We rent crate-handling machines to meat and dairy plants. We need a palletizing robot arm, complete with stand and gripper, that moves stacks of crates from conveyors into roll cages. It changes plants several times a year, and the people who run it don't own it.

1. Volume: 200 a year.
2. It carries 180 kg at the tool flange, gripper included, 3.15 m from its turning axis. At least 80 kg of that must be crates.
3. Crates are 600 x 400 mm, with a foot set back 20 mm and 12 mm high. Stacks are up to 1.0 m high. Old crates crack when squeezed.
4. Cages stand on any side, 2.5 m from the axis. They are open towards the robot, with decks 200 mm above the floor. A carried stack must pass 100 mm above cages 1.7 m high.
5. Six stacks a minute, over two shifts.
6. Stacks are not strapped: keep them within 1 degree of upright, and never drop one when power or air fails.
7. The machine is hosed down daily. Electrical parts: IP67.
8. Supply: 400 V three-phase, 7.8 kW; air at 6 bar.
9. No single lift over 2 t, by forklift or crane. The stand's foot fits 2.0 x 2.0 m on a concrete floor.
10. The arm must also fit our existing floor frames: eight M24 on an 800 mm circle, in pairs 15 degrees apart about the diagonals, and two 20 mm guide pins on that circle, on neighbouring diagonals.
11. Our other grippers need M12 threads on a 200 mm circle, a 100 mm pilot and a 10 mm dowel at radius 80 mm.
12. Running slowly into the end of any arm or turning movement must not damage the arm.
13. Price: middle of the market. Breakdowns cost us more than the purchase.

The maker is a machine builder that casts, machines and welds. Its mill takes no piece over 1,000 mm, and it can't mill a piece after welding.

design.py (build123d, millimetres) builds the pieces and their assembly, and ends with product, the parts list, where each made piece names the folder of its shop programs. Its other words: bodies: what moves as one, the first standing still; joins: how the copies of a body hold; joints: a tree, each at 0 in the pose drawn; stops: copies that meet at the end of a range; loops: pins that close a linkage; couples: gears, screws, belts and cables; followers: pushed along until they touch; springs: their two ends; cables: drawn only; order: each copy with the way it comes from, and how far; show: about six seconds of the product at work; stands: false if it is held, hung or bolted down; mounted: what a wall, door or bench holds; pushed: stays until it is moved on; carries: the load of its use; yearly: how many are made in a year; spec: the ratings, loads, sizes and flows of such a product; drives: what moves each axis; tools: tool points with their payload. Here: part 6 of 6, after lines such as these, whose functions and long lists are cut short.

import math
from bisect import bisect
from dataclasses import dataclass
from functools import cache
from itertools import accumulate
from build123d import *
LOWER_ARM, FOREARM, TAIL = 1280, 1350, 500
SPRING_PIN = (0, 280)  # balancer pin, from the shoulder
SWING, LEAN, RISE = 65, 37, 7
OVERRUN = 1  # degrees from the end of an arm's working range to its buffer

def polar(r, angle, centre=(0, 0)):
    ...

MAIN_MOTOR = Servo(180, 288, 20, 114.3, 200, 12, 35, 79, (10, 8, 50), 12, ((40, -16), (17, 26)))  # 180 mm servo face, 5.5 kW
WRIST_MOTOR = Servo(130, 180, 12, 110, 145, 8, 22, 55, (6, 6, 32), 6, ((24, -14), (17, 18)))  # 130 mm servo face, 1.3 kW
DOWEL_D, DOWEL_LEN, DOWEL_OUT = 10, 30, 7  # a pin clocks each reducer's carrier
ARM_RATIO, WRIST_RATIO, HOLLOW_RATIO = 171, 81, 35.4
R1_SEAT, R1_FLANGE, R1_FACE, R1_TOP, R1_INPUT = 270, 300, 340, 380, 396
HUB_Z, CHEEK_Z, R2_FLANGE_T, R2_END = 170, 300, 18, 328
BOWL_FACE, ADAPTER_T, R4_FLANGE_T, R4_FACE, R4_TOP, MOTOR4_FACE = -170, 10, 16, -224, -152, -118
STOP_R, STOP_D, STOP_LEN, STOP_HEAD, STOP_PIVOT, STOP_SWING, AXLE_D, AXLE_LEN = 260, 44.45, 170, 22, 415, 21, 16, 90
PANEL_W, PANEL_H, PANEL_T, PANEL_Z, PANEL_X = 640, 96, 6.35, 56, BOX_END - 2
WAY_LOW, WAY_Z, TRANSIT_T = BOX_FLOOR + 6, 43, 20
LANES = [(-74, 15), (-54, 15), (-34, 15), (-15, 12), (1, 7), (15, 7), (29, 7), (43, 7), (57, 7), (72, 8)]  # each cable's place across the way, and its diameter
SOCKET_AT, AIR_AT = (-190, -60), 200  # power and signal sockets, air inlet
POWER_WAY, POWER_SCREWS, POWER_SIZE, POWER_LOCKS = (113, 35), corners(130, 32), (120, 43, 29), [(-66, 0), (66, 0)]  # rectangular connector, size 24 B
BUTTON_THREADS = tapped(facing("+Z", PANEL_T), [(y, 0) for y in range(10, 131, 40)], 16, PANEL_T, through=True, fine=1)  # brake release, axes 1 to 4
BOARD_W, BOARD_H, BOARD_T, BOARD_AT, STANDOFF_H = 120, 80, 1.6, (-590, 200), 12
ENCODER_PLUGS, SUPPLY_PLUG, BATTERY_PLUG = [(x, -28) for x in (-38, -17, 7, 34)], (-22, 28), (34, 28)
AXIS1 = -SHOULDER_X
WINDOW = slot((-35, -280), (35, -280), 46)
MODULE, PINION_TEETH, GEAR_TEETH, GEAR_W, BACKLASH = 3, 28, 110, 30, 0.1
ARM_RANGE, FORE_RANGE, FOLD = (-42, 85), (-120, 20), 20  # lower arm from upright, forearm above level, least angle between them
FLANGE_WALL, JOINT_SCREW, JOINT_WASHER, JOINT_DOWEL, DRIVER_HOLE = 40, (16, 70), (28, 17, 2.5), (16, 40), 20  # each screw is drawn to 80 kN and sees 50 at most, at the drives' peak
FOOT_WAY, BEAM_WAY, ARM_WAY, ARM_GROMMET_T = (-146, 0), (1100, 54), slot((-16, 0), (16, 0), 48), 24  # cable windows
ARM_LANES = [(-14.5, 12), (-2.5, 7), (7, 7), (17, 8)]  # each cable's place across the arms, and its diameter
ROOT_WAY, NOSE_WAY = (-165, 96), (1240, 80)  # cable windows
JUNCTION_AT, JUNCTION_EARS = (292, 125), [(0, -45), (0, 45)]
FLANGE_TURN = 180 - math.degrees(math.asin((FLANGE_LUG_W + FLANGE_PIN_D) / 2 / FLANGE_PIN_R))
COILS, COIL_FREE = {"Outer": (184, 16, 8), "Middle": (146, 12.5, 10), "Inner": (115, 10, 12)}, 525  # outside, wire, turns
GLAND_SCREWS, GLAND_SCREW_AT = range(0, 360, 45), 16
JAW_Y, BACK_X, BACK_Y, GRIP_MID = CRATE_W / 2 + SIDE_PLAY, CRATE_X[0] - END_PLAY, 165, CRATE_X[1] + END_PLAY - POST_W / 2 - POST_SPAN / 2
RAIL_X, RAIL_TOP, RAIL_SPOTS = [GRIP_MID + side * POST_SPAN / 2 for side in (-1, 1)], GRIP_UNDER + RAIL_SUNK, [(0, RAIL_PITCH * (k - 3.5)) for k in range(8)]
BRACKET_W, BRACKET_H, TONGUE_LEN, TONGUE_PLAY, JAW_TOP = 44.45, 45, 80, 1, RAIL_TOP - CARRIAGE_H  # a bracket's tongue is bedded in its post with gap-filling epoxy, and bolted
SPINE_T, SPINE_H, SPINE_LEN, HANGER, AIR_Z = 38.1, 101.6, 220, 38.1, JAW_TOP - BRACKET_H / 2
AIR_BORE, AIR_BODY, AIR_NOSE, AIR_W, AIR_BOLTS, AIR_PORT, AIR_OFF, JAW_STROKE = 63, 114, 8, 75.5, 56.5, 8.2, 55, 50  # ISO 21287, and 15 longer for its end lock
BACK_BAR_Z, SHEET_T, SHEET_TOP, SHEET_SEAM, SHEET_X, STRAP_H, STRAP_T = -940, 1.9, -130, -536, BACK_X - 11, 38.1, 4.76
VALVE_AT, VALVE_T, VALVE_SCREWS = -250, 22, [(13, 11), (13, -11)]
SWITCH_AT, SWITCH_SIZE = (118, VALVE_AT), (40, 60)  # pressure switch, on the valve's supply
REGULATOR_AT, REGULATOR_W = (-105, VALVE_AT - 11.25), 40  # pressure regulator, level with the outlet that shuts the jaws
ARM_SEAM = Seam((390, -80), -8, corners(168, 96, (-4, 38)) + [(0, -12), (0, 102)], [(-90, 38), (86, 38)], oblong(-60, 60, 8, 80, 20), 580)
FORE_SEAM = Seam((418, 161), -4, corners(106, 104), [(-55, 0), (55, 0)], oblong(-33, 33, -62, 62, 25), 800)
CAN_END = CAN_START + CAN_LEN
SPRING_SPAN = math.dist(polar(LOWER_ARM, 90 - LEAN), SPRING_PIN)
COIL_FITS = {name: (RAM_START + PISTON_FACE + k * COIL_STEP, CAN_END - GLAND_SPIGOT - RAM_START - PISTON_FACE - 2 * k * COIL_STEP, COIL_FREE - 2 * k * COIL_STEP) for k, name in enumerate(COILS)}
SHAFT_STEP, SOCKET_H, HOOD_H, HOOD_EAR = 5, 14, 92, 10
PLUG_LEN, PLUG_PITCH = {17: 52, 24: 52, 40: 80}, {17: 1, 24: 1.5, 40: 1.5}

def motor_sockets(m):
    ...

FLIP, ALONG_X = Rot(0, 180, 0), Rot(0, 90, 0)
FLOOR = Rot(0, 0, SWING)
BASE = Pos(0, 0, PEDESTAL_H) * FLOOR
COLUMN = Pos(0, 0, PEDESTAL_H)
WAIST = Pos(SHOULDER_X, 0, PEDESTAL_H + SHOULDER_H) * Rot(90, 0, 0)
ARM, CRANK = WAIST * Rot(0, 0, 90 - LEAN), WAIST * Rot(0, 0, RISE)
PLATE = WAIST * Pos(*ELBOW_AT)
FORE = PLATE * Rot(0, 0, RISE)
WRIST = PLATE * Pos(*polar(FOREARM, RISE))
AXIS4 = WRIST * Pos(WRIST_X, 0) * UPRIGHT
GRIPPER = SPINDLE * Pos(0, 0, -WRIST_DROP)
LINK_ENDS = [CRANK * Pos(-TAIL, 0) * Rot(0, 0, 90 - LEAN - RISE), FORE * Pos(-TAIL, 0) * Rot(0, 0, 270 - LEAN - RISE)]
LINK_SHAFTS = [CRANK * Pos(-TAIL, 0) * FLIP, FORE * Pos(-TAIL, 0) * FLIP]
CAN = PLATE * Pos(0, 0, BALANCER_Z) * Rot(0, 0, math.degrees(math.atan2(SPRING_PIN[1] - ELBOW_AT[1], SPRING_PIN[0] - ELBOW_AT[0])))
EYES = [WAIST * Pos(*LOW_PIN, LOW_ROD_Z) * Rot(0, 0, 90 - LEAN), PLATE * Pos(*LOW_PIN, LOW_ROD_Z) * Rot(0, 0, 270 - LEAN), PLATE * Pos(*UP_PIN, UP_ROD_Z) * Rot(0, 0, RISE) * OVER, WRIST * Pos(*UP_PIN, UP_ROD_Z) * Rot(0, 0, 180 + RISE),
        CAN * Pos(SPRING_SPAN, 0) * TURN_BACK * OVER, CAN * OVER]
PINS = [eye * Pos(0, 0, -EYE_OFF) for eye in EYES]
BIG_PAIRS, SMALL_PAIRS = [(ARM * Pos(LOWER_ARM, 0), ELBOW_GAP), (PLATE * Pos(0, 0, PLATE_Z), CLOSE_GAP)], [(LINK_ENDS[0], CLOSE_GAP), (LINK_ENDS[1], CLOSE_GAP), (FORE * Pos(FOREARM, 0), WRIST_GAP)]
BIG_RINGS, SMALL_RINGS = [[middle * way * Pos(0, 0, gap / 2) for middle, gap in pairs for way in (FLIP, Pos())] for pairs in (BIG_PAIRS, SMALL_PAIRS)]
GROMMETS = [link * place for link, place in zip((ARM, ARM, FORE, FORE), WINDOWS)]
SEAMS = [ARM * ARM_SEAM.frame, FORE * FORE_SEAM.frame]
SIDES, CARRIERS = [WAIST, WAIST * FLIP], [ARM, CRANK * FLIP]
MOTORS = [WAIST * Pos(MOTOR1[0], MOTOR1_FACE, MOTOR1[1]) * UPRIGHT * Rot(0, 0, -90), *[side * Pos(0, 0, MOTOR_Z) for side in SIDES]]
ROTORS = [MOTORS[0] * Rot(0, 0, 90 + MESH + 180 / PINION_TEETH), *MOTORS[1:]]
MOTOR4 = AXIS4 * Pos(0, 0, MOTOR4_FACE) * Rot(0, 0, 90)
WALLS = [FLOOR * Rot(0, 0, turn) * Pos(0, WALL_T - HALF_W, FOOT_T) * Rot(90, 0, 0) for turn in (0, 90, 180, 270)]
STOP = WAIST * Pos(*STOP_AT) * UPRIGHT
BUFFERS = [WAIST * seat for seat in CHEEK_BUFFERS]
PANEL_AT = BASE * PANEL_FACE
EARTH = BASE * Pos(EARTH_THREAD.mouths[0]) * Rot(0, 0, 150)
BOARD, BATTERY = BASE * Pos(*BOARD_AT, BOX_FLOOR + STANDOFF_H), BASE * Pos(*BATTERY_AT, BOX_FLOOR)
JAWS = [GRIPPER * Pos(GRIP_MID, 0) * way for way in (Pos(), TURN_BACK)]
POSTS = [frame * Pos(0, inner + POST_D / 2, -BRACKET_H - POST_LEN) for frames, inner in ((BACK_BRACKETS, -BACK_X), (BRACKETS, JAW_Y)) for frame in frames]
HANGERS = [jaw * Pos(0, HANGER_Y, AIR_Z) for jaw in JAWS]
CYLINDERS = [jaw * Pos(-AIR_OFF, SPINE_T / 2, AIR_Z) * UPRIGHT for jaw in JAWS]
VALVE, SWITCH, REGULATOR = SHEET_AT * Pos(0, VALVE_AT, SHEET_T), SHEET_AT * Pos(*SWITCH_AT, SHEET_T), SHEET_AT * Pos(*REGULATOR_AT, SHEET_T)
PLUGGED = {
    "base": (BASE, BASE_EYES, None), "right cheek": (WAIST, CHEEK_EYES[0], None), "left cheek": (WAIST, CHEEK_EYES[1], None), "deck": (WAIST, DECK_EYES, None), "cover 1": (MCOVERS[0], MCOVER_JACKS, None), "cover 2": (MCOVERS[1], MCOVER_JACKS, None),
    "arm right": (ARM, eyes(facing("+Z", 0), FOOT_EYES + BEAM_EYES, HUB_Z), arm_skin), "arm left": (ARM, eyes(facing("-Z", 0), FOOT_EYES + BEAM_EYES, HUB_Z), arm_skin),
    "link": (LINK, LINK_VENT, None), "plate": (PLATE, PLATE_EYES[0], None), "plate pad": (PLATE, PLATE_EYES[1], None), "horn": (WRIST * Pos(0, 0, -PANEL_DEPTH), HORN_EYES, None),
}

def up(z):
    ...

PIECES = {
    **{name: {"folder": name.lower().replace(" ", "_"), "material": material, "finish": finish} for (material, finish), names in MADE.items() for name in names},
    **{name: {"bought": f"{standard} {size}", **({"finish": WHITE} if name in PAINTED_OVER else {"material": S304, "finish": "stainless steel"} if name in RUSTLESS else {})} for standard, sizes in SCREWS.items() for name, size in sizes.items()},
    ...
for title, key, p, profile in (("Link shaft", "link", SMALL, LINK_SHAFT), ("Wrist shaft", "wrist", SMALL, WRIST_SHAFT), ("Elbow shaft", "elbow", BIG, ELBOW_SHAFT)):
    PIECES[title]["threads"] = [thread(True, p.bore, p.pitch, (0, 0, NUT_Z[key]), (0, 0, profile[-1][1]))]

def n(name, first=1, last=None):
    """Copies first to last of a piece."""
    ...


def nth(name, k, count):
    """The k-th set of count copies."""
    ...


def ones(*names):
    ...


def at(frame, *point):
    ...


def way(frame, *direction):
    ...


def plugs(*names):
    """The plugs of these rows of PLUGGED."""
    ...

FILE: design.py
def face_rings(k):
    return n("Inner face O-ring", k) + n("Outer face O-ring", k)


def seam_pins(k):
    return n("Arm dowel", k) + n("Arm diamond pin", k)


def seam_set(k, first, last):
    return seam_pins(k) + n("Arm washer", first, last) + n("Arm screw", first, last)


def motor_case(k):
    return [f"Main motor {part}-{k}" for part in ("frame", "stator", "brake", "encoder")] + nth("Main motor bearing", k, 2)


SPRINGS = [f"{coil} spring-1" for coil in COILS]
WRIST_CASE = ones("Wrist motor frame", "Wrist motor stator", "Wrist motor brake", "Wrist motor encoder") + n("Wrist motor bearing", 1, 2)


def eye_set(k):
    return n("Rod eye", k) + n("Eye bearing outer", k) + n("Rod cap", k) + nth("Cap screw", k, 3)


def pin_set(k):
    return n("Eye bearing inner", k) + n("Thrust washer", k) + n("Pin washer", k) + n("Pin screw", k) + (n("Rod pin", k) + n("Boss washer", k) + n("Boss screw", k) if k < 6 else [])


def housed(k):
    return nth("Pivot bearing outer", k, 2) + nth("Pivot seal cover", k, 2) + nth("Pivot seal", k, 2) + nth("Pivot cover screw", k, 8)


def shafted(k):
    return nth("Pivot bearing inner", k, 2) + n("Pivot nut", k) + nth("Shaft screw", k, 4) + (n("Link shaft", k) + n("Link sleeve", k) + n("Link spacer", k) if k < 3 else ones("Wrist shaft", "Wrist sleeve", "Wrist spacer"))


def post_pair(k):
    return nth("Gripper post", k, 2) + nth("Post bolt", k, 4) + nth("Post nut", k, 4)


def jaw(k):
    return (n("Jaw hanger", k) + nth("Hanger screw", k, 4) + n("Rod screw", k) + n("Cylinder rod", k) + nth("Jaw bracket", k, 2) + nth("Carriage", k, 4) + nth("Carriage screw", k, 16)
            + post_pair(k + 1) + nth("Jaw rail", k, 2) + n("Jaw ledge", k) + n("Jaw fence", k))


BODIES = {
    "base": ones("Foot plate", "Base"),
    "waist": ones("Waist", "Waist reducer case", "Waist O-ring", "Cable tube", "Tube O-ring", "Tube grommet", "Stop axle", "Keeper washer", "Keeper screw") + n("Ring bolt", 1, 16) + n("Gear bearing inner", 1, 2) + n("Tube screw", 1, 4) + n("Window grommet", 1, 2) + n("Lift plug", 1, 6)
    + motor_case(1) + motor_case(2) + motor_case(3) + n("Main motor O-ring", 1, 3) + n("Motor screw", 1, 12) + n("Motor plug", 1, 3) + n("Encoder plug", 1, 3) + n("Arm reducer case", 1, 2) + n("Case screw", 1, 16) + n("Cover O-ring", 1, 2)
    + n("Motor cover", 1, 2) + n("Cover bolt", 1, 32) + n("Grease plug", 1, 6) + n("Grease plug", 9) + n("Buffer", 1, 4) + plugs("right cheek", "left cheek", "deck", "cover 1", "cover 2") + pin_set(1) + pin_set(5),
    "stop pin": ones("Stop pin"),
    "centre gear": ones("Centre gear", "Waist reducer input") + n("Gear screw", 1, 6) + n("Gear bearing outer", 1, 2),
    "waist rotor": ones("Main motor rotor", "Main motor key", "Pinion", "Pinion washer", "Pinion screw"),
    "shoulder rotor": n("Main motor rotor", 2) + n("Main motor key", 2) + ones("Arm reducer input", "Input screw"),
    "elbow rotor": n("Main motor rotor", 3) + n("Main motor key", 3) + n("Arm reducer input", 2) + n("Input screw", 2),
    "lower arm": ones("Lower arm foot", "Lower arm", "Arm reducer carrier", "Crank stub", "Stub bearing inner") + seam_set(1, 1, 6) + face_rings(1) + n("Diamond pin", 2) + n("Link buffer", 1, 2) + n("Arm grommet", 1, 2) + n("Carrier bolt", 1, 12) + n("Stub screw", 1, 12)
    + n("Elbow bearing outer", 1, 2) + n("Elbow seal cover", 1, 2) + n("Elbow seal", 1, 2) + n("Elbow cover screw", 1, 8) + plugs("arm right", "arm left"),
    "crank": ones("Crank", "Stub bearing outer", "Stub circlip", "Stub seal") + n("Arm reducer carrier", 2) + face_rings(2) + n("Diamond pin", 3) + n("Carrier bolt", 13, 24) + shafted(1),
    "rear link": ones("Rear link") + n("Link eye", 1, 2) + housed(1) + housed(2) + plugs("link"),
    "forearm": ones("Forearm root", "Forearm nose", "Elbow shaft", "Elbow sleeve", "Elbow spacer", "Plate spacer", "Elbow nut", "Balancer post") + seam_set(2, 7, 10) + n("Arm grommet", 3, 4) + n("Elbow screw", 1, 6) + n("Elbow bearing inner", 1, 4) + shafted(2) + housed(3) + pin_set(6),
    "elbow plate": ones("Elbow plate", "Plate cap") + n("Elbow bearing outer", 3, 4) + n("Elbow seal cover", 3) + n("Elbow seal", 3) + n("Elbow cover screw", 9, 16) + pin_set(2) + pin_set(3) + plugs("plate", "plate pad"),
    "lower rod": ones("Lower rod") + eye_set(1) + eye_set(2),
    "upper rod": ones("Upper rod") + eye_set(3) + eye_set(4),
    "balancer tube": ones("Balancer tube", "Balancer head", "Balancer gland", "Balancer bush", "Balancer wiper", "Gland O-ring", "Breather", "Grease nipple") + SPRINGS + n("Gland screw", 1, 8) + eye_set(6),
    "balancer rod": ones("Balancer rod", "Balancer piston", "Guide ring", "Piston screw") + eye_set(5),
    "wrist": ones("Wrist housing", "Wrist adapter", "Wrist reducer case", "Flange stop", "Wrist O-ring", "Wrist motor O-ring", "Junction box") + WRIST_CASE + n("Bowl screw", 1, 8) + n("Wrist motor screw", 1, 4) + n("Junction screw", 1, 2)
    + ones("Wrist motor plug") + n("Encoder plug", 4) + plugs("horn") + n("Grease plug", 7) + shafted(3) + pin_set(4),
    "wrist rotor": ones("Wrist motor rotor", "Wrist motor key", "Wrist reducer input", "Wrist input screw"),
    "gripper": ones("Tool flange", "Drain O-ring", "Wrist reducer carrier", "Gripper hub", "Gripper plate", "Back bar", "Back sheet", "Valve panel", "Valve", "Pressure switch", "Pressure regulator", "Gripper spine") + ones("Dowel", "Flange pin") + n("Diamond pin", 4, 5) + n("Flange screw", 1, 6) + n("Grease plug", 8)
    + n("Gripper bolt", 1, 6) + n("Profile rail", 1, 2) + n("Rail screw", 1, 16) + n("Back bracket", 1, 2) + n("Bracket screw", 1, 6) + post_pair(1) + n("Back strap", 1, 2) + n("Strap screw", 1, 4) + n("Valve screw", 1, 6) + n("Valve nut", 1, 6)
    + n("Spine screw", 1, 6) + n("Cylinder body", 1, 2) + n("Cylinder screw", 1, 8),
    "left jaw": jaw(1),
    "right jaw": jaw(2),
}


def pairs(how, firsts, seconds):
    return [[a, b, how] for a, b in zip(firsts, seconds * len(firsts) if len(seconds) == 1 else seconds)]


PIN_BOSSES = ones("Waist", "Elbow plate", "Elbow plate", "Wrist housing", "Waist")
JOINS = [
    # MIG fillet welds on the pedestal, rods and balancer; TIG on the gripper's frames. Rods and rear link are welded on mandrels through their finished eyes, and gauged on them when cold.
    *pairs("weld", n("Pedestal wall", 1, 4), ones("Foot plate")), *pairs("weld", n("Pedestal wall", 1, 4), ones("Top plate")), *pairs("weld", n("Pedestal wall", 1, 4), n("Pedestal wall", 2, 4) + ones("Pedestal wall")),
    *pairs("weld", n("Pedestal rib", 1, 4), ones("Top plate")), *[join for k, walls in ((1, (2, 4)), (3, (1, 3))) for wall in walls for join in pairs("weld", n("Pedestal rib", k, k + 1), n("Pedestal wall", wall))],
    *pairs("weld", n("Seat pad", 1, 4), ones("Top plate")), *pairs("weld", ones("Balancer tube"), ones("Balancer head")), *pairs("weld", n("Link eye", 1, 2), ones("Rear link")),
    *pairs("weld", n("Rod eye", 1, 6), ones("Lower rod", "Lower rod", "Upper rod", "Upper rod", "Balancer rod", "Balancer head")),
    *[join for piece in ones("Back bar", "Back sheet") + n("Back strap", 1, 2) for join in pairs("weld", n("Gripper post", 1, 2), [piece])], *pairs("weld", ones("Back bar") + n("Back strap", 2), ones("Back sheet")),
    *[join for k in (1, 2) for piece in nth("Jaw rail", k, 2) + n("Jaw ledge", k) for join in pairs("weld", nth("Gripper post", k + 1, 2), [piece])],
    *[join for k in (1, 2) for join in pairs("weld", n("Jaw ledge", k) + n("Jaw fence", k), n("Jaw rail", 2 * k) + n("Gripper post", 3 + k))],
    *pairs("glue", n("Gripper post", 1, 6), n("Back bracket", 1, 2) + n("Jaw bracket", 1, 4)),
    *[join for piece, housings in (("Elbow", ones("Lower arm", "Elbow plate")), ("Pivot", n("Link eye", 1, 2) + ones("Forearm nose"))) for k, housing in enumerate(housings, 1) for join in pairs("press", nth(f"{piece} bearing outer", k, 2), [housing])],
    *[join for part in ("shaft", "sleeve") for join in pairs("press", n(f"Link {part}", 1, 2) + ones(f"Elbow {part}", f"Wrist {part}"), ones("Crank", "Forearm root", "Forearm root", "Wrist housing"))],
    *pairs("press", n("Rod pin", 1, 5), PIN_BOSSES), *pairs("glue", n("Thrust washer", 1, 6), PIN_BOSSES + ones("Balancer post")),
    # Seals, wrapped bushes, window and tube grommets and dowels are sold over size, and drawn at the size of their seats
    *pairs("press", ones("Dowel") + n("Diamond pin", 1, 5), ones("Gripper plate", "Waist reducer carrier") + n("Arm reducer carrier", 1, 2) + ones("Wrist reducer carrier", "Gripper hub")), *pairs("press", n("Guide pin", 1, 2) + ones("Stop axle", "Flange pin"), n("Seat pad", 1, 2) + ones("Waist", "Tool flange")),
    *pairs("press", seam_pins(1), ones("Lower arm")), *pairs("press", seam_pins(2), ones("Forearm nose")),
    *pairs("press", n("Elbow seal", 1, 3), n("Elbow seal cover", 1, 3)), *pairs("press", n("Pivot seal", 1, 6), n("Pivot seal cover", 1, 6)), *pairs("press", n("Window grommet", 1, 2), ones("Waist")),
    *pairs("press", ones("Tube grommet", "Tube seal", "Stub bearing inner", "Stub bearing outer", "Stub seal", "Balancer bush", "Balancer wiper"), ones("Cable tube", "Waist reducer carrier", "Crank stub", "Crank", "Crank", "Balancer gland", "Balancer gland")),
    *pairs("press", n("Gear bearing outer", 1, 2), ones("Centre gear")), *pairs("press", n("Arm grommet", 1, 4), ones("Lower arm foot", "Lower arm", "Forearm root", "Forearm nose")),
    *pairs("press", ones("Cable transit"), ones("Connector box")), *pairs("snap", ones("Lid plug", "Stub circlip"), ones("Box lid", "Crank")),
]

ACROSS, UPWARD = [0, 1, 0], [0, 0, 1]


def hinge(name, on_body, moves, frame, axis=ACROSS, **more):
    return {"name": name, "type": "hinge", "on": on_body, "moves": moves, "at": at(frame, 0, 0, 0), "axis": axis, **more}


WAIST_ENDS, SHOULDER_ENDS, ELBOW_ENDS = [[low - OVERRUN, high + OVERRUN] for low, high in ((SWING - 180, SWING + 180), [a - LEAN for a in ARM_RANGE], [RISE - a for a in FORE_RANGE[::-1]])]
FLANGE_ENDS = [-FLANGE_TURN - SWING, FLANGE_TURN - SWING]
JOINTS = [
    hinge("waist", "base", "waist", COLUMN * up(R1_FACE), UPWARD, range=WAIST_ENDS),
    hinge("stop pin", "waist", "stop pin", STOP, [1, 0, 0], range=[-STOP_SWING, STOP_SWING]),
    hinge("shoulder", "waist", "lower arm", WAIST * up(HUB_Z + 70), range=SHOULDER_ENDS, after={"elbow": RISE + 21.5}),
    hinge("elbow", "waist", "crank", WAIST * up(-HUB_Z - 70), range=ELBOW_ENDS, after={"shoulder": 50 - LEAN}),
    hinge("flange", "wrist", "gripper", AXIS4 * up(BOWL_FACE - 20), UPWARD, range=FLANGE_ENDS),
    hinge("forearm pivot", "lower arm", "forearm", PLATE),
    hinge("link pivot", "crank", "rear link", LINK_ENDS[0]),
    hinge("plate pivot", "forearm", "elbow plate", BIG_PAIRS[1][0]),
    hinge("lower rod pivot", "waist", "lower rod", EYES[0]),
    hinge("upper rod pivot", "elbow plate", "upper rod", EYES[2]),
    hinge("wrist pivot", "forearm", "wrist", WRIST),
    hinge("balancer pivot", "forearm", "balancer tube", CAN),
    {"name": "balancer", "type": "slide", "on": "balancer tube", "moves": "balancer rod", "at": at(CAN, CAN_END, 0, 0), "axis": way(CAN, 1, 0, 0), "range": [LOWER_ARM - SPRING_PIN[1] - SPRING_SPAN - 1, math.dist(polar(LOWER_ARM, 90 - ARM_RANGE[1] - OVERRUN), SPRING_PIN) - SPRING_SPAN + 1]},
    hinge("centre gear", "waist", "centre gear", COLUMN * up(R1_INPUT + GEAR_W / 2), UPWARD),
    hinge("waist rotor", "waist", "waist rotor", MOTORS[0], UPWARD),
    hinge("shoulder rotor", "waist", "shoulder rotor", MOTORS[1]),
    hinge("elbow rotor", "waist", "elbow rotor", MOTORS[2]),
    hinge("wrist rotor", "wrist", "wrist rotor", MOTOR4, UPWARD),
    *[{"name": name, "type": "slide", "on": "gripper", "moves": name, "at": at(hanger, 0, 0, 0), "axis": way(hanger, 0, 1, 0), "range": [0, JAW_STROKE]} for name, hanger in zip(("left jaw", "right jaw"), HANGERS)],
]
STOPS = [
    *[{"joint": "waist", "at": end, "between": ones("Stop pin", "Waist")} for end in WAIST_ENDS], *[{"joint": "stop pin", "at": side * STOP_SWING, "between": ones("Stop pin", "Waist")} for side in (-1, 1)],
    *[{"joint": "shoulder", "at": end, "between": ones("Lower arm foot") + n("Buffer", k)} for k, end in zip((2, 1), SHOULDER_ENDS)], *[{"joint": "elbow", "at": end, "between": ones("Crank") + n("Buffer", k)} for k, end in zip((3, 4), ELBOW_ENDS)],
    *[{"joint": "flange", "at": end, "between": ones("Flange pin", "Flange stop")} for end in FLANGE_ENDS],
]
LOOPS = [{"between": bodies, "at": at(frame, 0, 0, 0), "axis": ACROSS} for bodies, frame in ((["rear link", "forearm"], LINK_ENDS[1]), (["lower rod", "elbow plate"], EYES[1]), (["upper rod", "wrist"], EYES[3]), (["balancer rod", "waist"], EYES[4]))]
COUPLES = [
    {"follows": "centre gear", "drive": "waist", "ratio": HOLLOW_RATIO, "between": ones("Waist reducer input", "Waist reducer carrier"), "unit": True},
    {"follows": "waist rotor", "drive": "centre gear", "ratio": -GEAR_TEETH / PINION_TEETH, "between": ones("Pinion", "Centre gear")},
    *[{"follows": f"{joint} rotor", "drive": joint, "ratio": ARM_RATIO, "between": n("Arm reducer input", k) + n("Arm reducer carrier", k), "unit": True} for k, joint in ((1, "shoulder"), (2, "elbow"))],
    {"follows": "wrist rotor", "drive": "flange", "ratio": WRIST_RATIO, "between": ones("Wrist reducer input", "Wrist reducer carrier"), "unit": True},
]
# Motor torque x ratio x 0.8, held to what the reducer bears. Inside the arms' limit, weight and the 180 kg, of which the gripper is part, ask 3,300 N m of the elbow and, with the balancer, of the shoulder.
# Rated torque is for holding and for speeds to the motors' 1,500 rpm; the top speeds are short bursts on peak current, not reached at rated torque.
DRIVES = [
    {"joint": "waist", "by": ones("Main motor stator", "Main motor rotor"), "rated": 3100, "peak": 7800, "speed": 130, "brake": True},
    *[{"joint": joint, "by": n("Main motor stator", k) + n("Main motor rotor", k), "rated": 4400, "peak": 11000, "speed": 130, "brake": True} for k, joint in ((2, "shoulder"), (3, "elbow"))],
    {"joint": "flange", "by": ones("Wrist motor stator", "Wrist motor rotor"), "rated": 530, "peak": 1500, "speed": 300, "brake": True},
    *[{"joint": joint, "by": n("Cylinder body", k) + n("Cylinder rod", k), "rated": 1225, "peak": 1750, "speed": 150} for k, joint in ((1, "left jaw"), (2, "right jaw"))],
]


# ---------------------------------------------------------------- order of assembly
WORLD, PX, NX, PY, NY, PZ, NZ = Pos(), (1, 0, 0), (-1, 0, 0), (0, 1, 0), (0, -1, 0), (0, 0, 1), (0, 0, -1)


def put(copies, frame=None, side=PZ, travel=60):
    """These copies come from that side of the frame."""
    copies = [copies] if isinstance(copies, str) else copies
    return {"put": copies} if frame is None else {"put": copies, "from": way(frame, *side), "travel": travel}


def group(name, *steps):
    return {"group": name, "steps": list(steps)}


def stretched(copy):
    return {"put": [copy], "in_place": "opened"}


def spliced(k, first, second, seam, number, inside, outside):
    """The two castings of arm k. Its washers and screws, from that number on, come in through an opening, of which one point lies inside the arm and one outside."""
    link, steps = (ARM, FORE)[k - 1], []
    for j, (y, z) in enumerate(seam.screws, number):
        clear = -FLANGE_WALL - JOINT_SCREW[1] - 10
        spots = [(link * seam.frame * Pos(*p)).position for p in ((-FLANGE_WALL, y, z), (clear, y, z), (clear, 0, seam.dowels[0][1]))] + [(link * Pos(*p)).position for p in (inside, outside)]
        steps += [{"put": n(piece, j), "path": [[round(v, 3) for v in b - a] for a, b in zip(spots, spots[1:])]} for piece in ("Arm washer", "Arm screw")]
    return [put(second), put(seam_pins(k), SEAMS[k - 1], NX, 30), put(first, SEAMS[k - 1], NX, 40), *steps]


def rings(title, k):
    return [f"{title} inner-{k}", f"{title} outer-{k}"]


def taper_side(title, k, frame):
    """Bearing, cover with its seal, and cover screws on one side of a pivot."""
    cover = f"{title} seal cover-{k}"
    return [put(rings(f"{title} bearing", k), frame), put(cover, frame), put(f"{title} seal-{k}", frame), put(nth(f"{title} cover screw", k, 4), frame)]


def taper_pair(title, k, frames, spacer):
    return [*taper_side(title, k, frames[k - 1]), put(spacer, frames[k], PZ, 130), *taper_side(title, k + 1, frames[k])]


def plugged(*names):
    return [put(plugs(name), PLUGGED[name][0], PLUGGED[name][1].out, 30) for name in names]


def fork_shaft(k, frame, shaft, sleeve, length):
    return [put(shaft, frame, NZ, length), put(nth("Shaft screw", k, 4), frame, NZ), put(sleeve, frame, PZ, 0.4 * length), put(f"Pivot nut-{k}", frame)]


def pin_in(k):
    return [put(f"Rod pin-{k}", PINS[k - 1]), put(f"Boss washer-{k}", PINS[k - 1], NZ, 30), put(f"Boss screw-{k}", PINS[k - 1], NZ, 40), put(f"Thrust washer-{k}", PINS[k - 1], PZ, 42)]


def eye_shut(k):
    return [put(copies, EYES[k - 1]) for copies in (f"Pin washer-{k}", f"Pin screw-{k}", f"Rod cap-{k}", nth("Cap screw", k, 3))]


def rod(name, tube, first):
    return group(name, put(tube), *[put(f"Rod eye-{k}", EYES[k - 1], NX, 30) for k in (first, first + 1)], *[put(rings("Eye bearing", k), EYES[k - 1]) for k in (first, first + 1)])


def keyed_motor(k):
    return [put(motor_case(k) + n("Main motor rotor", k)), put(f"Main motor key-{k}", ROTORS[k - 1], PX, 20)]


def arm_reducer(k):
    side, name = SIDES[k - 1], f"reducer {k + 1}"
    return [group(name, put(n("Arm reducer case", k) + n("Arm reducer carrier", k)), put(n("Diamond pin", k + 1) + face_rings(k), side, NZ)), put(f"@{name}", side, PZ, 160)]


def arm_drive(k):
    side, motor = SIDES[k - 1], f"motor {k + 1}"
    return [stretched(f"Cover O-ring-{k}"), put(f"Motor cover-{k}", side), put(nth("Cover bolt", k, 16), side, PZ, 80), put(nth("Grease plug", k + 1, 2), side), *plugged(f"cover {k}"),
            group(motor, *keyed_motor(k + 1), put(f"Arm reducer input-{k}", side, NZ, 90), put(f"Input screw-{k}", side, NZ, 80)), put(f"Main motor O-ring-{k + 1}", side), put(f"@{motor}", side, PZ, 140), put(nth("Motor screw", k + 1, 4), side, PZ, 300)]


def posts_bolted(k):
    return [step for j in (2 * k - 1, 2 * k) for step in (put(nth("Post bolt", j, 2), POSTS[j - 1], PX), put(nth("Post nut", j, 2), POSTS[j - 1], NX, 30))]

def jaw_on(k):
    frame, ends = JAWS[k - 1], ((2 * k - 1, NX), (2 * k, PX))
    return [group(f"slide {k}", put(f"Jaw hanger-{k}"), *[step for j, side in ends for step in (put(f"Jaw bracket-{j}", frame, side), put(nth("Hanger screw", j, 2), frame, side, 70))]),
            put(f"@slide {k}", WORLD, NZ, 90), put(nth("Carriage screw", k, 16), WORLD, NZ), put(f"Rod screw-{k}", frame, PY),
            group(f"jaw {k}", put(f"Jaw ledge-{k}"), put(f"Jaw rail-{2 * k}", WORLD), *[put(f"Gripper post-{j + 2}", frame, side) for j, side in ends], put(f"Jaw rail-{2 * k - 1}", frame, PY), put(f"Jaw fence-{k}", GRIPPER, PX)),
            put(f"@jaw {k}", WORLD, NZ, 100), *posts_bolted(k + 1)]


TUBE_WAY = CAN * ALONG_X
ORDER = [
    put("Foot plate-1"), *[put(f"Pedestal wall-{k}", wall) for k, wall in enumerate(WALLS, 1)], put(n("Pedestal rib", 1, 2), WORLD, PZ, 280), put(n("Pedestal rib", 3, 4), WORLD, PZ, 280), put("Top plate-1", WORLD),
    put(n("Seat pad", 1, 4), WORLD), put(n("Guide pin", 1, 2), WORLD), put(n("Seat shim", 1, 4), WORLD),
    *[step for k, wall in enumerate(WALLS, 1) for step in (put(f"Pedestal skirt-{k}", wall), put(nth("Skirt screw", k, 3), wall))], put(n("Anchor bolt", 1, 24), WORLD, PZ, 120),
    group("column", put("Waist-1"), *plugged("right cheek", "left cheek", "deck"), *[put(f"Buffer-{k}", BUFFERS[k - 1], PZ, 30) for k in range(1, 5)], put("Stop pin-1", WORLD, NZ, 110), put("Stop axle-1", WORLD, NX, 100), put("Keeper washer-1", WORLD, NX, 20), put("Keeper screw-1", WORLD, NX, 30),
          group("cable way", put("Cable tube-1"), stretched("Tube O-ring-1")), put("@cable way", WORLD, NZ, 160), put(n("Tube screw", 1, 4), WORLD), put("Tube grommet-1", WORLD),
          group("waist drive", put(ones("Waist reducer case", "Waist reducer carrier", "Waist reducer input")), put(ones("Tube seal", "Diamond pin"), WORLD, NZ), put("Grease plug-9", WORLD, PX), stretched("Waist O-ring-1"),
                group("centre gear", put("Centre gear-1"), put(rings("Gear bearing", 1), WORLD), put(rings("Gear bearing", 2), WORLD)), put("@centre gear", WORLD), put(n("Gear screw", 1, 6), WORLD)),
          put("@waist drive", WORLD, NZ, 200), put(n("Ring bolt", 1, 16), WORLD, NZ, 80), group("foot", put("Base-1"), *plugged("base")), put("@foot", WORLD, NZ), put(n("Neck bolt", 1, 12), WORLD, NZ, 260)),
    put("@column", WORLD), *[{"put": nth("Base bolt", k, 2), "path": [[0, 0, 135], at(FLOOR, *polar(400, 90 * k - 45), 0)]} for k in range(1, 5)],
    group("box", put("Connector box-1"), put(n("Box screw O-ring", 1, 4), BASE, PX, 20)), put("@box", BASE, NX), put(n("Box screw", 1, 4), BASE, NX, 360), {"put": ones("Cable transit"), "path": [at(FLOOR, -40, 0, 0), [0, 0, 200]]},
    *[put(copies, WORLD, PZ, 200) for copies in (n("Floor plug", 1, 6), "Earth terminal-1", "Earth washer-1", "Earth screw-1")],
    put(n("Board spacer", 1, 4), WORLD, PZ, 200), put("Encoder board-1", WORLD, PZ, 200), put(n("Board screw", 1, 4), WORLD, PZ, 200), put("Battery pack-1", WORLD, PZ, 200), put(n("Battery screw", 1, 2), WORLD, PZ, 200),
    put("Panel O-ring-1", PANEL_AT), put("Connector panel-1", PANEL_AT), put(n("Panel screw", 1, 6), PANEL_AT), put(ones("Power socket", "Signal socket", "Air inlet") + n("Brake button", 1, 4), PANEL_AT), put(n("Socket screw", 1, 4), PANEL_AT),
    put("Lid O-ring-1", WORLD), put("Box lid-1", WORLD), put(n("Lid screw", 1, 8), WORLD), put("Lid plug-1", WORLD),
    group("motor 1", *keyed_motor(1), put("Pinion-1", WORLD, NZ, 90), put("Pinion washer-1", WORLD, NZ), put("Pinion screw-1", WORLD, NZ)),
    put("Main motor O-ring-1", WORLD), put("@motor 1", WORLD, PZ, 120), put(n("Motor screw", 1, 4), WORLD, PZ, 300), put(n("Grease plug", 1, 2), WORLD), *[put(n("Window grommet", k) + n("Lift plug", k) + nth("Lift plug", k + 1, 2), side) for k, side in enumerate(SIDES, 1)],

    *arm_reducer(1), put(nth("Case screw", 1, 8), SIDES[0]),
    group("lower arm", *spliced(1, "Lower arm foot-1", "Lower arm-1", ARM_SEAM, 1, (-26, 4, 40), (-26, 4, 220)), *plugged("arm right", "arm left"), put(n("Link buffer", 1, 2), ARM, PY), *[put(f"Arm grommet-{k}", GROMMETS[k - 1], PZ, 40) for k in (1, 2)], put("Crank stub-1", ARM, NZ), put(n("Stub screw", 1, 12), ARM, NZ),
          put("Stub bearing inner-1", ARM, NZ), group("crank", put("Crank-1"), put("Stub bearing outer-1", CRANK), put("Stub circlip-1", CRANK), put("Stub seal-1", CRANK)), put("@crank", ARM, NZ, 200),
          *taper_pair("Elbow", 1, BIG_RINGS, "Elbow spacer-1")),
    {"put": ["@lower arm"], "path": [[0, DOWEL_OUT + 0.5, 0], [0, 0, 700]]}, put(nth("Carrier bolt", 1, 12), SIDES[0], PZ, 160),
    *arm_reducer(2), put(nth("Carrier bolt", 2, 12), SIDES[1], PZ, 160), put(nth("Case screw", 2, 8), SIDES[1]), *arm_drive(1), *arm_drive(2),

    group("forearm", *spliced(2, "Forearm root-1", "Forearm nose-1", FORE_SEAM, 7, (60, 220, 0), (60, 220, 160)), *[put(f"Arm grommet-{k}", GROMMETS[k - 1], PZ, 200) for k in (3, 4)], *taper_pair("Pivot", 5, SMALL_RINGS, "Wrist spacer-1")),
    put("@forearm", FORE, PY, 260), put("Elbow shaft-1", FORE, NZ, 480), put("Balancer post-1", FORE, NZ), put(n("Elbow screw", 1, 6), FORE, NZ, 80), put("Elbow sleeve-1", FORE, PZ, 260),
    group("rear link", put("Rear link-1"), *[put(f"Link eye-{k}", end, NX) for k, end in enumerate(LINK_ENDS, 1)], *plugged("link"), *[step for k in (1, 2) for step in taper_pair("Pivot", 2 * k - 1, SMALL_RINGS, f"Link spacer-{k}")]),
    put("@rear link", FORE, NX, 160), *[step for k in (1, 2) for step in fork_shaft(k, LINK_SHAFTS[k - 1], f"Link shaft-{k}", f"Link sleeve-{k}", 180)],

    group("wrist", put("Wrist housing-1"), *plugged("horn"), put("Junction box-1", WRIST, NZ), put(n("Junction screw", 1, 2), WRIST, NZ), *pin_in(4),
          group("wrist drive", put("Wrist adapter-1"), stretched("Wrist O-ring-1"), put(ones("Wrist reducer case", "Wrist reducer carrier"), WORLD, NZ), put("Diamond pin-4", WORLD, NZ), put("Grease plug-7", WORLD),
                group("motor 4", put(WRIST_CASE + ones("Wrist motor rotor")), put("Wrist motor key-1", MOTOR4, PX, 20), put("Wrist reducer input-1", WORLD, NZ), put("Wrist input screw-1", WORLD, NZ)),
                put("Wrist motor O-ring-1", WORLD), put("@motor 4", WORLD, PZ, 100), put(n("Wrist motor screw", 1, 4), WORLD, PZ, 200)),
          put("@wrist drive", WORLD, NZ, 260), put("Flange stop-1", WORLD, NZ), put(n("Bowl screw", 1, 8), WORLD, NZ),
          group("flange", put("Tool flange-1"), put("Flange pin-1", WORLD), put("Drain O-ring-1", WORLD)), put("@flange", WORLD, NZ), put(n("Flange screw", 1, 6) + n("Grease plug", 8), WORLD, NZ), put(ones("Wrist motor plug") + n("Encoder plug", 4), MOTOR4, NY)),
    put("@wrist", WRIST, PX, 160), *fork_shaft(3, WRIST * FLIP, "Wrist shaft-1", "Wrist sleeve-1", 320),

    group("levelling plate", put("Elbow plate-1"), *plugged("plate", "plate pad"), *taper_side("Elbow", 3, BIG_RINGS[2]), put("Plate spacer-1", PLATE), put(rings("Elbow bearing", 4), PLATE), *pin_in(2), *pin_in(3), rod("upper rod", "Upper rod-1", 3), put("@upper rod", PLATE, NZ), *eye_shut(3)),
    put("@levelling plate", PLATE, PZ, 200), put("Elbow nut-1", PLATE), put("Plate cap-1", PLATE), put(nth("Elbow cover screw", 4, 4), PLATE), *eye_shut(4),
    *pin_in(1), rod("lower rod", "Lower rod-1", 1), put("@lower rod", WAIST), *eye_shut(1), *eye_shut(2),

    # Bore and springs get a lithium EP 2 grease. The spring pack is closed under a press, and a jack holds the balancer at its length while it is hung
    group("balancer", put("Balancer tube-1"), put("Balancer head-1", TUBE_WAY, NZ), put("Rod eye-6", TUBE_WAY, NZ), put(rings("Eye bearing", 6), EYES[5]),
          group("spring pack", put("Balancer rod-1"), put("Rod eye-5", TUBE_WAY), put(rings("Eye bearing", 5), EYES[4]), group("gland", put("Balancer gland-1"), put("Balancer bush-1", TUBE_WAY, NZ), put("Balancer wiper-1", TUBE_WAY), stretched("Gland O-ring-1")), put("@gland", TUBE_WAY, NZ, 500),
                put(SPRINGS, TUBE_WAY, NZ, 470), put("Balancer piston-1", TUBE_WAY, NZ), put("Piston screw-1", TUBE_WAY, NZ), stretched("Guide ring-1")),
          put("@spring pack", TUBE_WAY, PZ, 540), *[put(f"Gland screw-{k}", TUBE_WAY * Rot(0, 0, turn), PX, 40) for k, turn in enumerate(GLAND_SCREWS, 1)], put("Breather-1", TUBE_WAY, NZ, 30), put("Grease nipple-1", TUBE_WAY, PX, 30)),
    *pin_in(5), put("Thrust washer-6", PINS[5]), put("@balancer", WAIST, NZ), *eye_shut(5), *eye_shut(6),

    group("gripper", put("Gripper plate-1"), put("Dowel-1", WORLD), put(n("Profile rail", 1, 2), WORLD, NZ), put(n("Rail screw", 1, 16), WORLD, NZ),
          *[put([f"Carriage-{4 * k + j}", f"Carriage-{4 * k + j + 2}"], jaw, PY, 260) for k, jaw in enumerate(JAWS) for j in (1, 2)],
          group("cylinders", put("Gripper spine-1"), *[step for k, cylinder in enumerate(CYLINDERS, 1) for step in (put(n("Cylinder body", k) + n("Cylinder rod", k), cylinder), put(nth("Cylinder screw", k, 4), cylinder, NZ))]),
          put("@cylinders", WORLD, NZ), put(n("Spine screw", 1, 6), WORLD), *jaw_on(1), *jaw_on(2), put(n("Back bracket", 1, 2), WORLD, NZ), put(n("Bracket screw", 1, 6), WORLD),
          group("back", put("Back bar-1"), put("Back sheet-1", WORLD), put("Back strap-2", GRIPPER, PX), put("Gripper post-1", GRIPPER, PY), put("Gripper post-2", GRIPPER, NY), put("Back strap-1", GRIPPER, PX)), put("@back", WORLD, NZ, 100),
          group("valve", put("Valve panel-1"), put(n("Valve screw", 1, 6), VALVE, NZ), put(ones("Valve", "Pressure switch", "Pressure regulator"), VALVE), put(n("Valve nut", 1, 6), VALVE)), put("@valve", VALVE, PZ, 80),
          put(n("Strap screw", 1, 4), VALVE), *posts_bolted(1), put("Gripper hub-1", WORLD), put("Diamond pin-5", WORLD)),
    put("@gripper", WORLD, NZ), put(n("Gripper bolt", 1, 6), WORLD, NZ, 90),
    *[put(n("Motor plug", k) + n("Encoder plug", k), motor, NY, 30) for k, motor in enumerate(MOTORS, 1)], put(ones("Power plug", "Signal plug"), PANEL_AT), put(n("Hood screw", 1, 2), PANEL_AT),
]

# ---------------------------------------------------------------- cables and hoses
# The robot works inside a fence. The cabinet stands apart; its two-channel stop circuit takes the torque off all four drives and drops the brakes.
# Motor power: cabinet drives, 3 x 400 V behind the cabinet's 25 A fuses; floor cable to the power socket; motors 1 to 3 by 4 x 4 mm2 (22 A, 63 A peak), motor 4 by 4 x 1.5 mm2 (6 A, 17 A peak).
# Earth: the floor cable's 6 mm2 core goes to its own screw in the box, on bare iron; each motor cable's green-yellow core bonds that motor and its link.
# Brakes: cabinet's brake outputs, 24 V, 1.2 A each (wrist 0.6 A), on a shielded pair in each motor cable; each button on the panel frees one brake from a fused 24 V, with the drives off.
# Measuring: cabinet, 24 V 1 A, floor cable to the signal socket, then the encoder board, which gives 5 V 0.2 A, the serial pair and the battery's 3.6 V to each encoder; the winding sensors share those cables.
# Power and encoder plugs differ in size, so none fits the other's socket. After a flat battery each axis is set to its zero mark, and its turn count is taken anew.
# Gripper: cabinet's outputs and inputs, 24 V 0.5 A, signal socket to junction box, on in the black conduit to both valve coils, the reed switches and the pressure switch; air at 6 bar from the inlet by junction box and valve to both cylinders, and through the regulator where it shuts the jaws.
# The valve stays put without power, and without air each cylinder's spring lock keeps its jaw shut. The robot lifts only when both reed switches say shut, and stops when the pressure switch opens, under 4.5 bar.
# Push-in fittings, silencers and the tees on the valve's supply, its opening outlet and the regulator's outlet are left out
HARNESS, FLOOR_CABLE, BLACK, BLUE = "#e4e0dc rubber", "#9a8f86 rubber", "black rubber", "#1f5c9c rubber"


def cable(d, finish, *legs):
    """Each leg is a body, its frame and points in that frame."""
    spots = [(name, (frame * Pos(*p)).position) for name, frame, points in legs for p in points]
    runs = [b - a for (_, a), (_, b) in zip(spots, spots[1:])]
    ways = [(a.normalized() * b.length + b.normalized() * a.length).normalized() for a, b in zip(runs[:1] + runs, runs + runs[-1:])]
    return {"d": d, "finish": finish, "through": [[name, [round(v, 1) for v in p], [round(v, 3) for v in w]] for (name, p), w in zip(spots, ways)]}


def riser(lane):
    """Out of the box, through the base and up the cable tube, in one of ten lanes."""
    y, (x1, y1) = LANES[lane][0], polar(27, 36 * (4.5 - lane) + 180)
    return ("base", BASE, [(-490, y, WAY_Z), (-450, y, WAY_Z), (-380, y, WAY_Z), (-200, y, 45), (x1 - 50, y1, 90), (x1, y1, 190), (x1, y1, 250)]), ("waist", BASE, [(x1, y1, 450), (x1, y1, 490)])


def from_panel(y, dy, dz):
    return "base", BASE, [(PANEL_X + 10, y + dy, PANEL_Z + dz), (PANEL_X + 45, y + dy, PANEL_Z + dz), (-640, 0.6 * y + dy, PANEL_Z + dz)]


def from_board(k):
    x, y = ENCODER_PLUGS[k]
    return "base", BOARD, [(x, y, BOARD_T), (x, y, 22), (x + 6, y - 30, 52), (0.5 * x + 35, y - 100, 45)]


def into_plug(name, motor, m, k):
    length = PLUG_LEN[m.sockets[k][0]]
    return name, motor * motor_sockets(m)[k], [(0, 0, length + 25), (0, 0, length)]


def to_main_motor(axis, k):
    plug_in = into_plug("waist", MOTORS[axis], MAIN_MOTOR, k)
    x, _, z = (WAIST.inverse() * plug_in[1]).position
    if axis == 0:
        return ("waist", WAIST, [(AXIS1 - 50, -268, 24 * k - 40), (-500, -262, 20 * k - 80), (-635, -228, z + 45), (-672, -155, z + 10), (-640, -98, z)]), plug_in
    side, y = math.copysign(1, z), WINDOW[0][1]
    return ("waist", WAIST, [(AXIS1 + 55, -270, side * (55 - x / 2)), (-150, -298, side * (65 - x / 2)), (x - 25, -298, side * 130), (x, y, side * 225), (x, y, side * 260), (x, y, side * 320), (x, y, side * 520), (x, -248, z - side * 20)]), plug_in


def along_arms(lane):
    """From the deck through lower arm and forearm, and over the wrist pivot; the loops under the shoulder and behind the elbow are the slack for their ranges."""
    z, beam, root, nose = ARM_LANES[lane][0], BEAM_WAY[0], ROOT_WAY[0], NOSE_WAY[0]
    return (("waist", WAIST, [(AXIS1 + 50, -265, z), (-170, -285, z), (-30, -305, z), (25, -290, z), (30, -240, z), (-30, -225, z), (-110, -235, z)]),
            ("lower arm", ARM, [(-245, 0, z), (-190, 0, z), (-120, 0, z), (250, -60, z + 30), (*ARM_SEAM.centre, z + 40), (560, -78, z + 25), (900, -55, z), (1040, -40, z), (beam - 8, -5, z), (beam, 35, z), (beam, BEAM_WAY[1], z), (beam, 75, z), (1075, 125, z), (1010, 165, z)]),
            ("forearm", FORE, [(-365, -65, z), (-362, -5, z), (-310, 18, z), (-230, 18, z), (root - 14, 40, z), (root, 78, z), (root, ROOT_WAY[1], z), (root, 114, z), (root + 25, 148, z), (-60, 160, z), (*FORE_SEAM.centre, z), (790, 90, z), (1100, 45, z), (1185, 15, z), (nose - 12, 28, z), (nose, 62, z), (nose, 96, z)]),
            ("wrist", WRIST, [(-102, 122, z), (-30, 128, z), (60, 82, z)]))


def to_wrist_motor(k):
    plug_in = into_plug("wrist", MOTOR4, WRIST_MOTOR, k)
    z, low = (WRIST.inverse() * plug_in[1]).position.Z, 16 * k
    return ("wrist", WRIST, [(125, 15 + low, -45), (190, low - 20, -84), (320, low - 40, -84), (410, low - 40, -60), (448, 5, z - 10)]), plug_in


def to_junction(low):
    return "wrist", WRIST, [(125, 25 + low, 40), (180, 30 + low, 83), (212, 85 + low, 83), (238, 116 + low, 83), (JUNCTION_AT[0] - 32, 120 + low, 83)]


def round_flange(r, z, drop, sweep):
    """A coil of hose that winds up and opens out as the flange turns."""
    return [(*polar(r, -125 - angle), z - drop * angle / sweep) for angle in range(0, sweep + 1, 40)]


def over_sheet(y, across):
    """Up behind the valve panel, over its top, and under the jaws' brackets."""
    return [(VALVE_X, y, -190), (VALVE_X, y, SHEET_TOP), (VALVE_X + 26, y, SHEET_TOP + 24), (-40, (2 * y + across) / 3, SHEET_TOP), (RAIL_X[0], across, JAW_TOP - BRACKET_H - 14)]


def into_cylinder(k, along, down=0):
    """To the side of a cylinder that looks at the back."""
    side = 3 - 2 * k
    x, y = GRIP_MID - side * AIR_OFF - AIR_W / 2, side * (SPINE_T / 2 + along)
    return [(x - 55, y, AIR_Z - down - 8), (x - 20, y, AIR_Z - down), (x, y, AIR_Z - down)]


def to_cylinder(k, along):
    """To the port that opens a jaw from the valve, and to the one that shuts it from the regulator."""
    end = into_cylinder(k, along)
    if along > AIR_BODY / 2:
        y, z = -REGULATOR_AT[0], REGULATOR_AT[1] + REGULATOR_W / 2
        start, lane = [(VALVE_X, y, z), (VALVE_X, y, z + 15)], 113 - 8 * k
    else:
        start, lane = [(VALVE_X, y, VALVE_AT + 11.25) for y in (17.5, 42)], 105 - 16 * k
    return (("gripper", GRIPPER, [*start, *over_sheet(lane, 0.6 * end[0][1] + 20), *end]),)


def to_reed_switches(k):
    """From the conduit's end at the valve."""
    y, end = -70 - 6 * k, into_cylinder(k, AIR_BODY / 2, 22)
    return (("gripper", GRIPPER, [(*COIL_PLUG[:2], COIL_PLUG[2] + 4 * k), (VALVE_X, y, COIL_PLUG[2] + 30), *over_sheet(y, 0.6 * end[0][1] - 20), *end]),)


def to_floor(y, out, lane, turn):
    """From the panel in a hanging loop, down the pedestal and away over the floor."""
    return (("base", BASE, [(PANEL_X - out, y, PANEL_Z), (PANEL_X - out - 40, y, PANEL_Z), (PANEL_X - out - 150, y + 0.4 * turn, -70), (PANEL_X - out - 110, y + turn, -300), (-780, y / 2 + turn / 2, -400), (-690, lane - 120, -270), (-635, lane - 160, -380),
                            (-625, lane - 130, -520), (-625, lane - 20, -1000), (-625, lane + 105, -1480), (-632, lane + 135, -1600), (-730, lane + 168, -1700), (-900, lane + 170, -1715), (-1450, lane + 140, -1735)]),)


VALVE_X = SHEET_X - SHEET_T - VALVE_T / 2
COIL_PLUG = (VALVE_X, -42.5, VALVE_AT - 64)
CABLES = [
    cable(28, FLOOR_CABLE, *to_floor(SOCKET_AT[0], PANEL_T + POWER_SIZE[2] + HOOD_H, -26, 120)),
    cable(16, FLOOR_CABLE, *to_floor(SOCKET_AT[1], PANEL_T + 4 + SOCKET_H + PLUG_LEN[24], 6, 260)),
    cable(12, BLACK, *to_floor(AIR_AT, PANEL_T + 30, 28, 40)),
    *[cable(LANES[axis][1], HARNESS, from_panel(SOCKET_AT[0], 20 * axis - 32, -4), *riser(axis), *to_main_motor(axis, 0)) for axis in range(3)],
    cable(LANES[3][1], HARNESS, from_panel(SOCKET_AT[0], 26, -4), *riser(3), *along_arms(0), *to_wrist_motor(0)),
    *[cable(7, HARNESS, from_board(axis), *riser(5 + axis), *to_main_motor(axis, 1)) for axis in range(3)],
    cable(7, HARNESS, from_board(3), *riser(8), *along_arms(1), *to_wrist_motor(1)),
    cable(7, HARNESS, from_panel(SOCKET_AT[1], -5, 0), *riser(4), *along_arms(2), to_junction(0)),
    cable(8, BLUE, from_panel(AIR_AT, 0, 0), *riser(9), *along_arms(3), to_junction(12)),
    cable(7, HARNESS, from_panel(SOCKET_AT[1], 5, 0), ("base", BOARD, [(SUPPLY_PLUG[0], -60, 80), (SUPPLY_PLUG[0], 0, 58), (*SUPPLY_PLUG, 22), (*SUPPLY_PLUG, BOARD_T)])),
    cable(3, BLACK, ("base", BATTERY, [(20, -28, 20), (20, -40, 20)]), ("base", BOARD, [(BATTERY_PLUG[0] - 6, 44, 24), (*BATTERY_PLUG, 16), (*BATTERY_PLUG, BOARD_T)])),
    cable(4, "#9bb832 rubber", ("base", BASE, [(PANEL_X + 10, SOCKET_AT[0] - 47, PANEL_Z), (PANEL_X + 45, SOCKET_AT[0] - 47, PANEL_Z - 4)]), ("base", EARTH, [(50, 0, 6), (21.8, 0, 3.4)])),
    *[cable(4, HARNESS, ("base", BASE, [(PANEL_X + 10, SOCKET_AT[0] + 44, PANEL_Z + 10), (PANEL_X + 40, SOCKET_AT[0] + 44, PANEL_Z + 14), (-715, SOCKET_AT[0] + 74, 84 + 5 * k), (-705, SOCKET_AT[1], 92 + 5 * k), (-705, y - 35, 84 + 5 * k), (PANEL_X + 62, y - 6, PANEL_Z + 8), (PANEL_X + 38, y, PANEL_Z), (PANEL_X + 26 - PANEL_T, y, PANEL_Z)]))
      for k, (y, _) in enumerate(BUTTON_THREADS.spots)],
    cable(20, BLACK, ("wrist", WRIST, [(JUNCTION_AT[0] + 32, 135, 83), (350, 135, 83), (420, 70, 80), (435, -30, 70), (432, -140, 30)]),
          ("gripper", GRIPPER, [*round_flange(176, 46, 60, 1040), (-100, -180, -10), (-180, -150, -22), (-220, -130, -100), (-240, -150, -400), (-195, -140, -480), (VALVE_X - 10, -115, -435), (VALVE_X, -88, COIL_PLUG[2] - 42), COIL_PLUG])),
    cable(5, BLACK, ("gripper", GRIPPER, [COIL_PLUG, (VALVE_X - 8, -62, VALVE_AT - 40), (VALVE_X - 8, -62, VALVE_AT + 45), (VALVE_X, -42.5, VALVE_AT + 64)])),
    cable(10, BLUE, ("wrist", WRIST, [(JUNCTION_AT[0] + 32, 108, 83), (345, 108, 83), (378, 55, 95), (372, -40, 110), (405, -130, 80)]),
          ("gripper", GRIPPER, [*round_flange(148, 64, 88, 1440), (-166, -80, -22), (-200, -75, -70), (-160, -90, -200), (VALVE_X - 6, -70, VALVE_AT), (VALVE_X, -45, VALVE_AT), (VALVE_X, -17.5, VALVE_AT)])),
    *[cable(6, BLUE, *to_cylinder(k, z)) for k in (1, 2) for z in (AIR_PORT, AIR_BODY - AIR_PORT)],
    cable(6, BLUE, ("gripper", GRIPPER, [(VALVE_X, y, REGULATOR_AT[1]) for y in (17.5, 50, -REGULATOR_AT[0] - REGULATOR_W / 2)])),
    *[cable(3, BLACK, *to_reed_switches(k)) for k in (1, 2)],
    cable(4, BLUE, ("gripper", SWITCH, [(-SWITCH_SIZE[0] / 2 - out, y, VALVE_T / 2) for out, y in ((35, 0), (22, 12), (10, 14), (0, 14))])),
    cable(3, BLACK, ("gripper", GRIPPER, [(*COIL_PLUG[:2], COIL_PLUG[2] - 6)]), ("gripper", SWITCH, [(x, -SWITCH_SIZE[1] / 2 - down, VALVE_T / 2) for x, down in ((-25, 36), (0, 18), (0, 0))])),
]

product = {
    "name": "Four-axis crate palletizer on a pedestal",
    "yearly": 200,
    "pieces": PIECES,
    "bodies": BODIES,
    "joins": JOINS,
    "joints": JOINTS,
    "stops": STOPS,
    "loops": LOOPS,
    "followers": [{"joint": "stop pin", "between": ones("Stop pin", "Base"), "pushed": True}],
    "couples": COUPLES,
    "drives": DRIVES,
    "springs": [{"copy": copy, "from": ["balancer rod", at(CAN, foot, 0, 0)], "to": ["balancer tube", at(CAN, foot + fitted, 0, 0)]} for copy, (foot, fitted, _) in zip(SPRINGS, COIL_FITS.values())],
    "tools": [{"on": "Tool flange-1", "at": at(GRIPPER, 0, 0, 0), "payload_kg": 180}],
    "carries": [{"on": n("Jaw ledge", 1, 2), "newtons": 1000}],
    "cables": CABLES,
    "order": ORDER,
    "show": [
        {"move": {"shoulder": 22, "elbow": 42, "left jaw": JAW_STROKE, "right jaw": JAW_STROKE}, "seconds": 0.9},
        {"move": {"left jaw": 0, "right jaw": 0}, "seconds": 0.4},
        {"move": {"shoulder": -30, "elbow": 0}, "seconds": 0.8},
        {"move": {"waist": 100, "flange": -90}, "seconds": 1.1},
        {"move": {"shoulder": 10, "elbow": 48}, "seconds": 0.8},
        {"move": {"left jaw": JAW_STROKE, "right jaw": JAW_STROKE}, "seconds": 0.4},
        {"move": {"shoulder": -15, "elbow": 0}, "seconds": 0.7},
        {"move": {"waist": 0, "flange": 0, "shoulder": 0, "left jaw": 0, "right jaw": 0}, "seconds": 1.1},
    ],
    "stands": False,
    "mounted": ones("Foot plate") + n("Anchor bolt", 1, 24),
    "spec": {"grams": 2750000, "volts": 400, "watts": 7800, "ip": 67, "mates": [["Tool flange-1", "PCD 200"], ["Base-1", "PCD 800"]]},
}
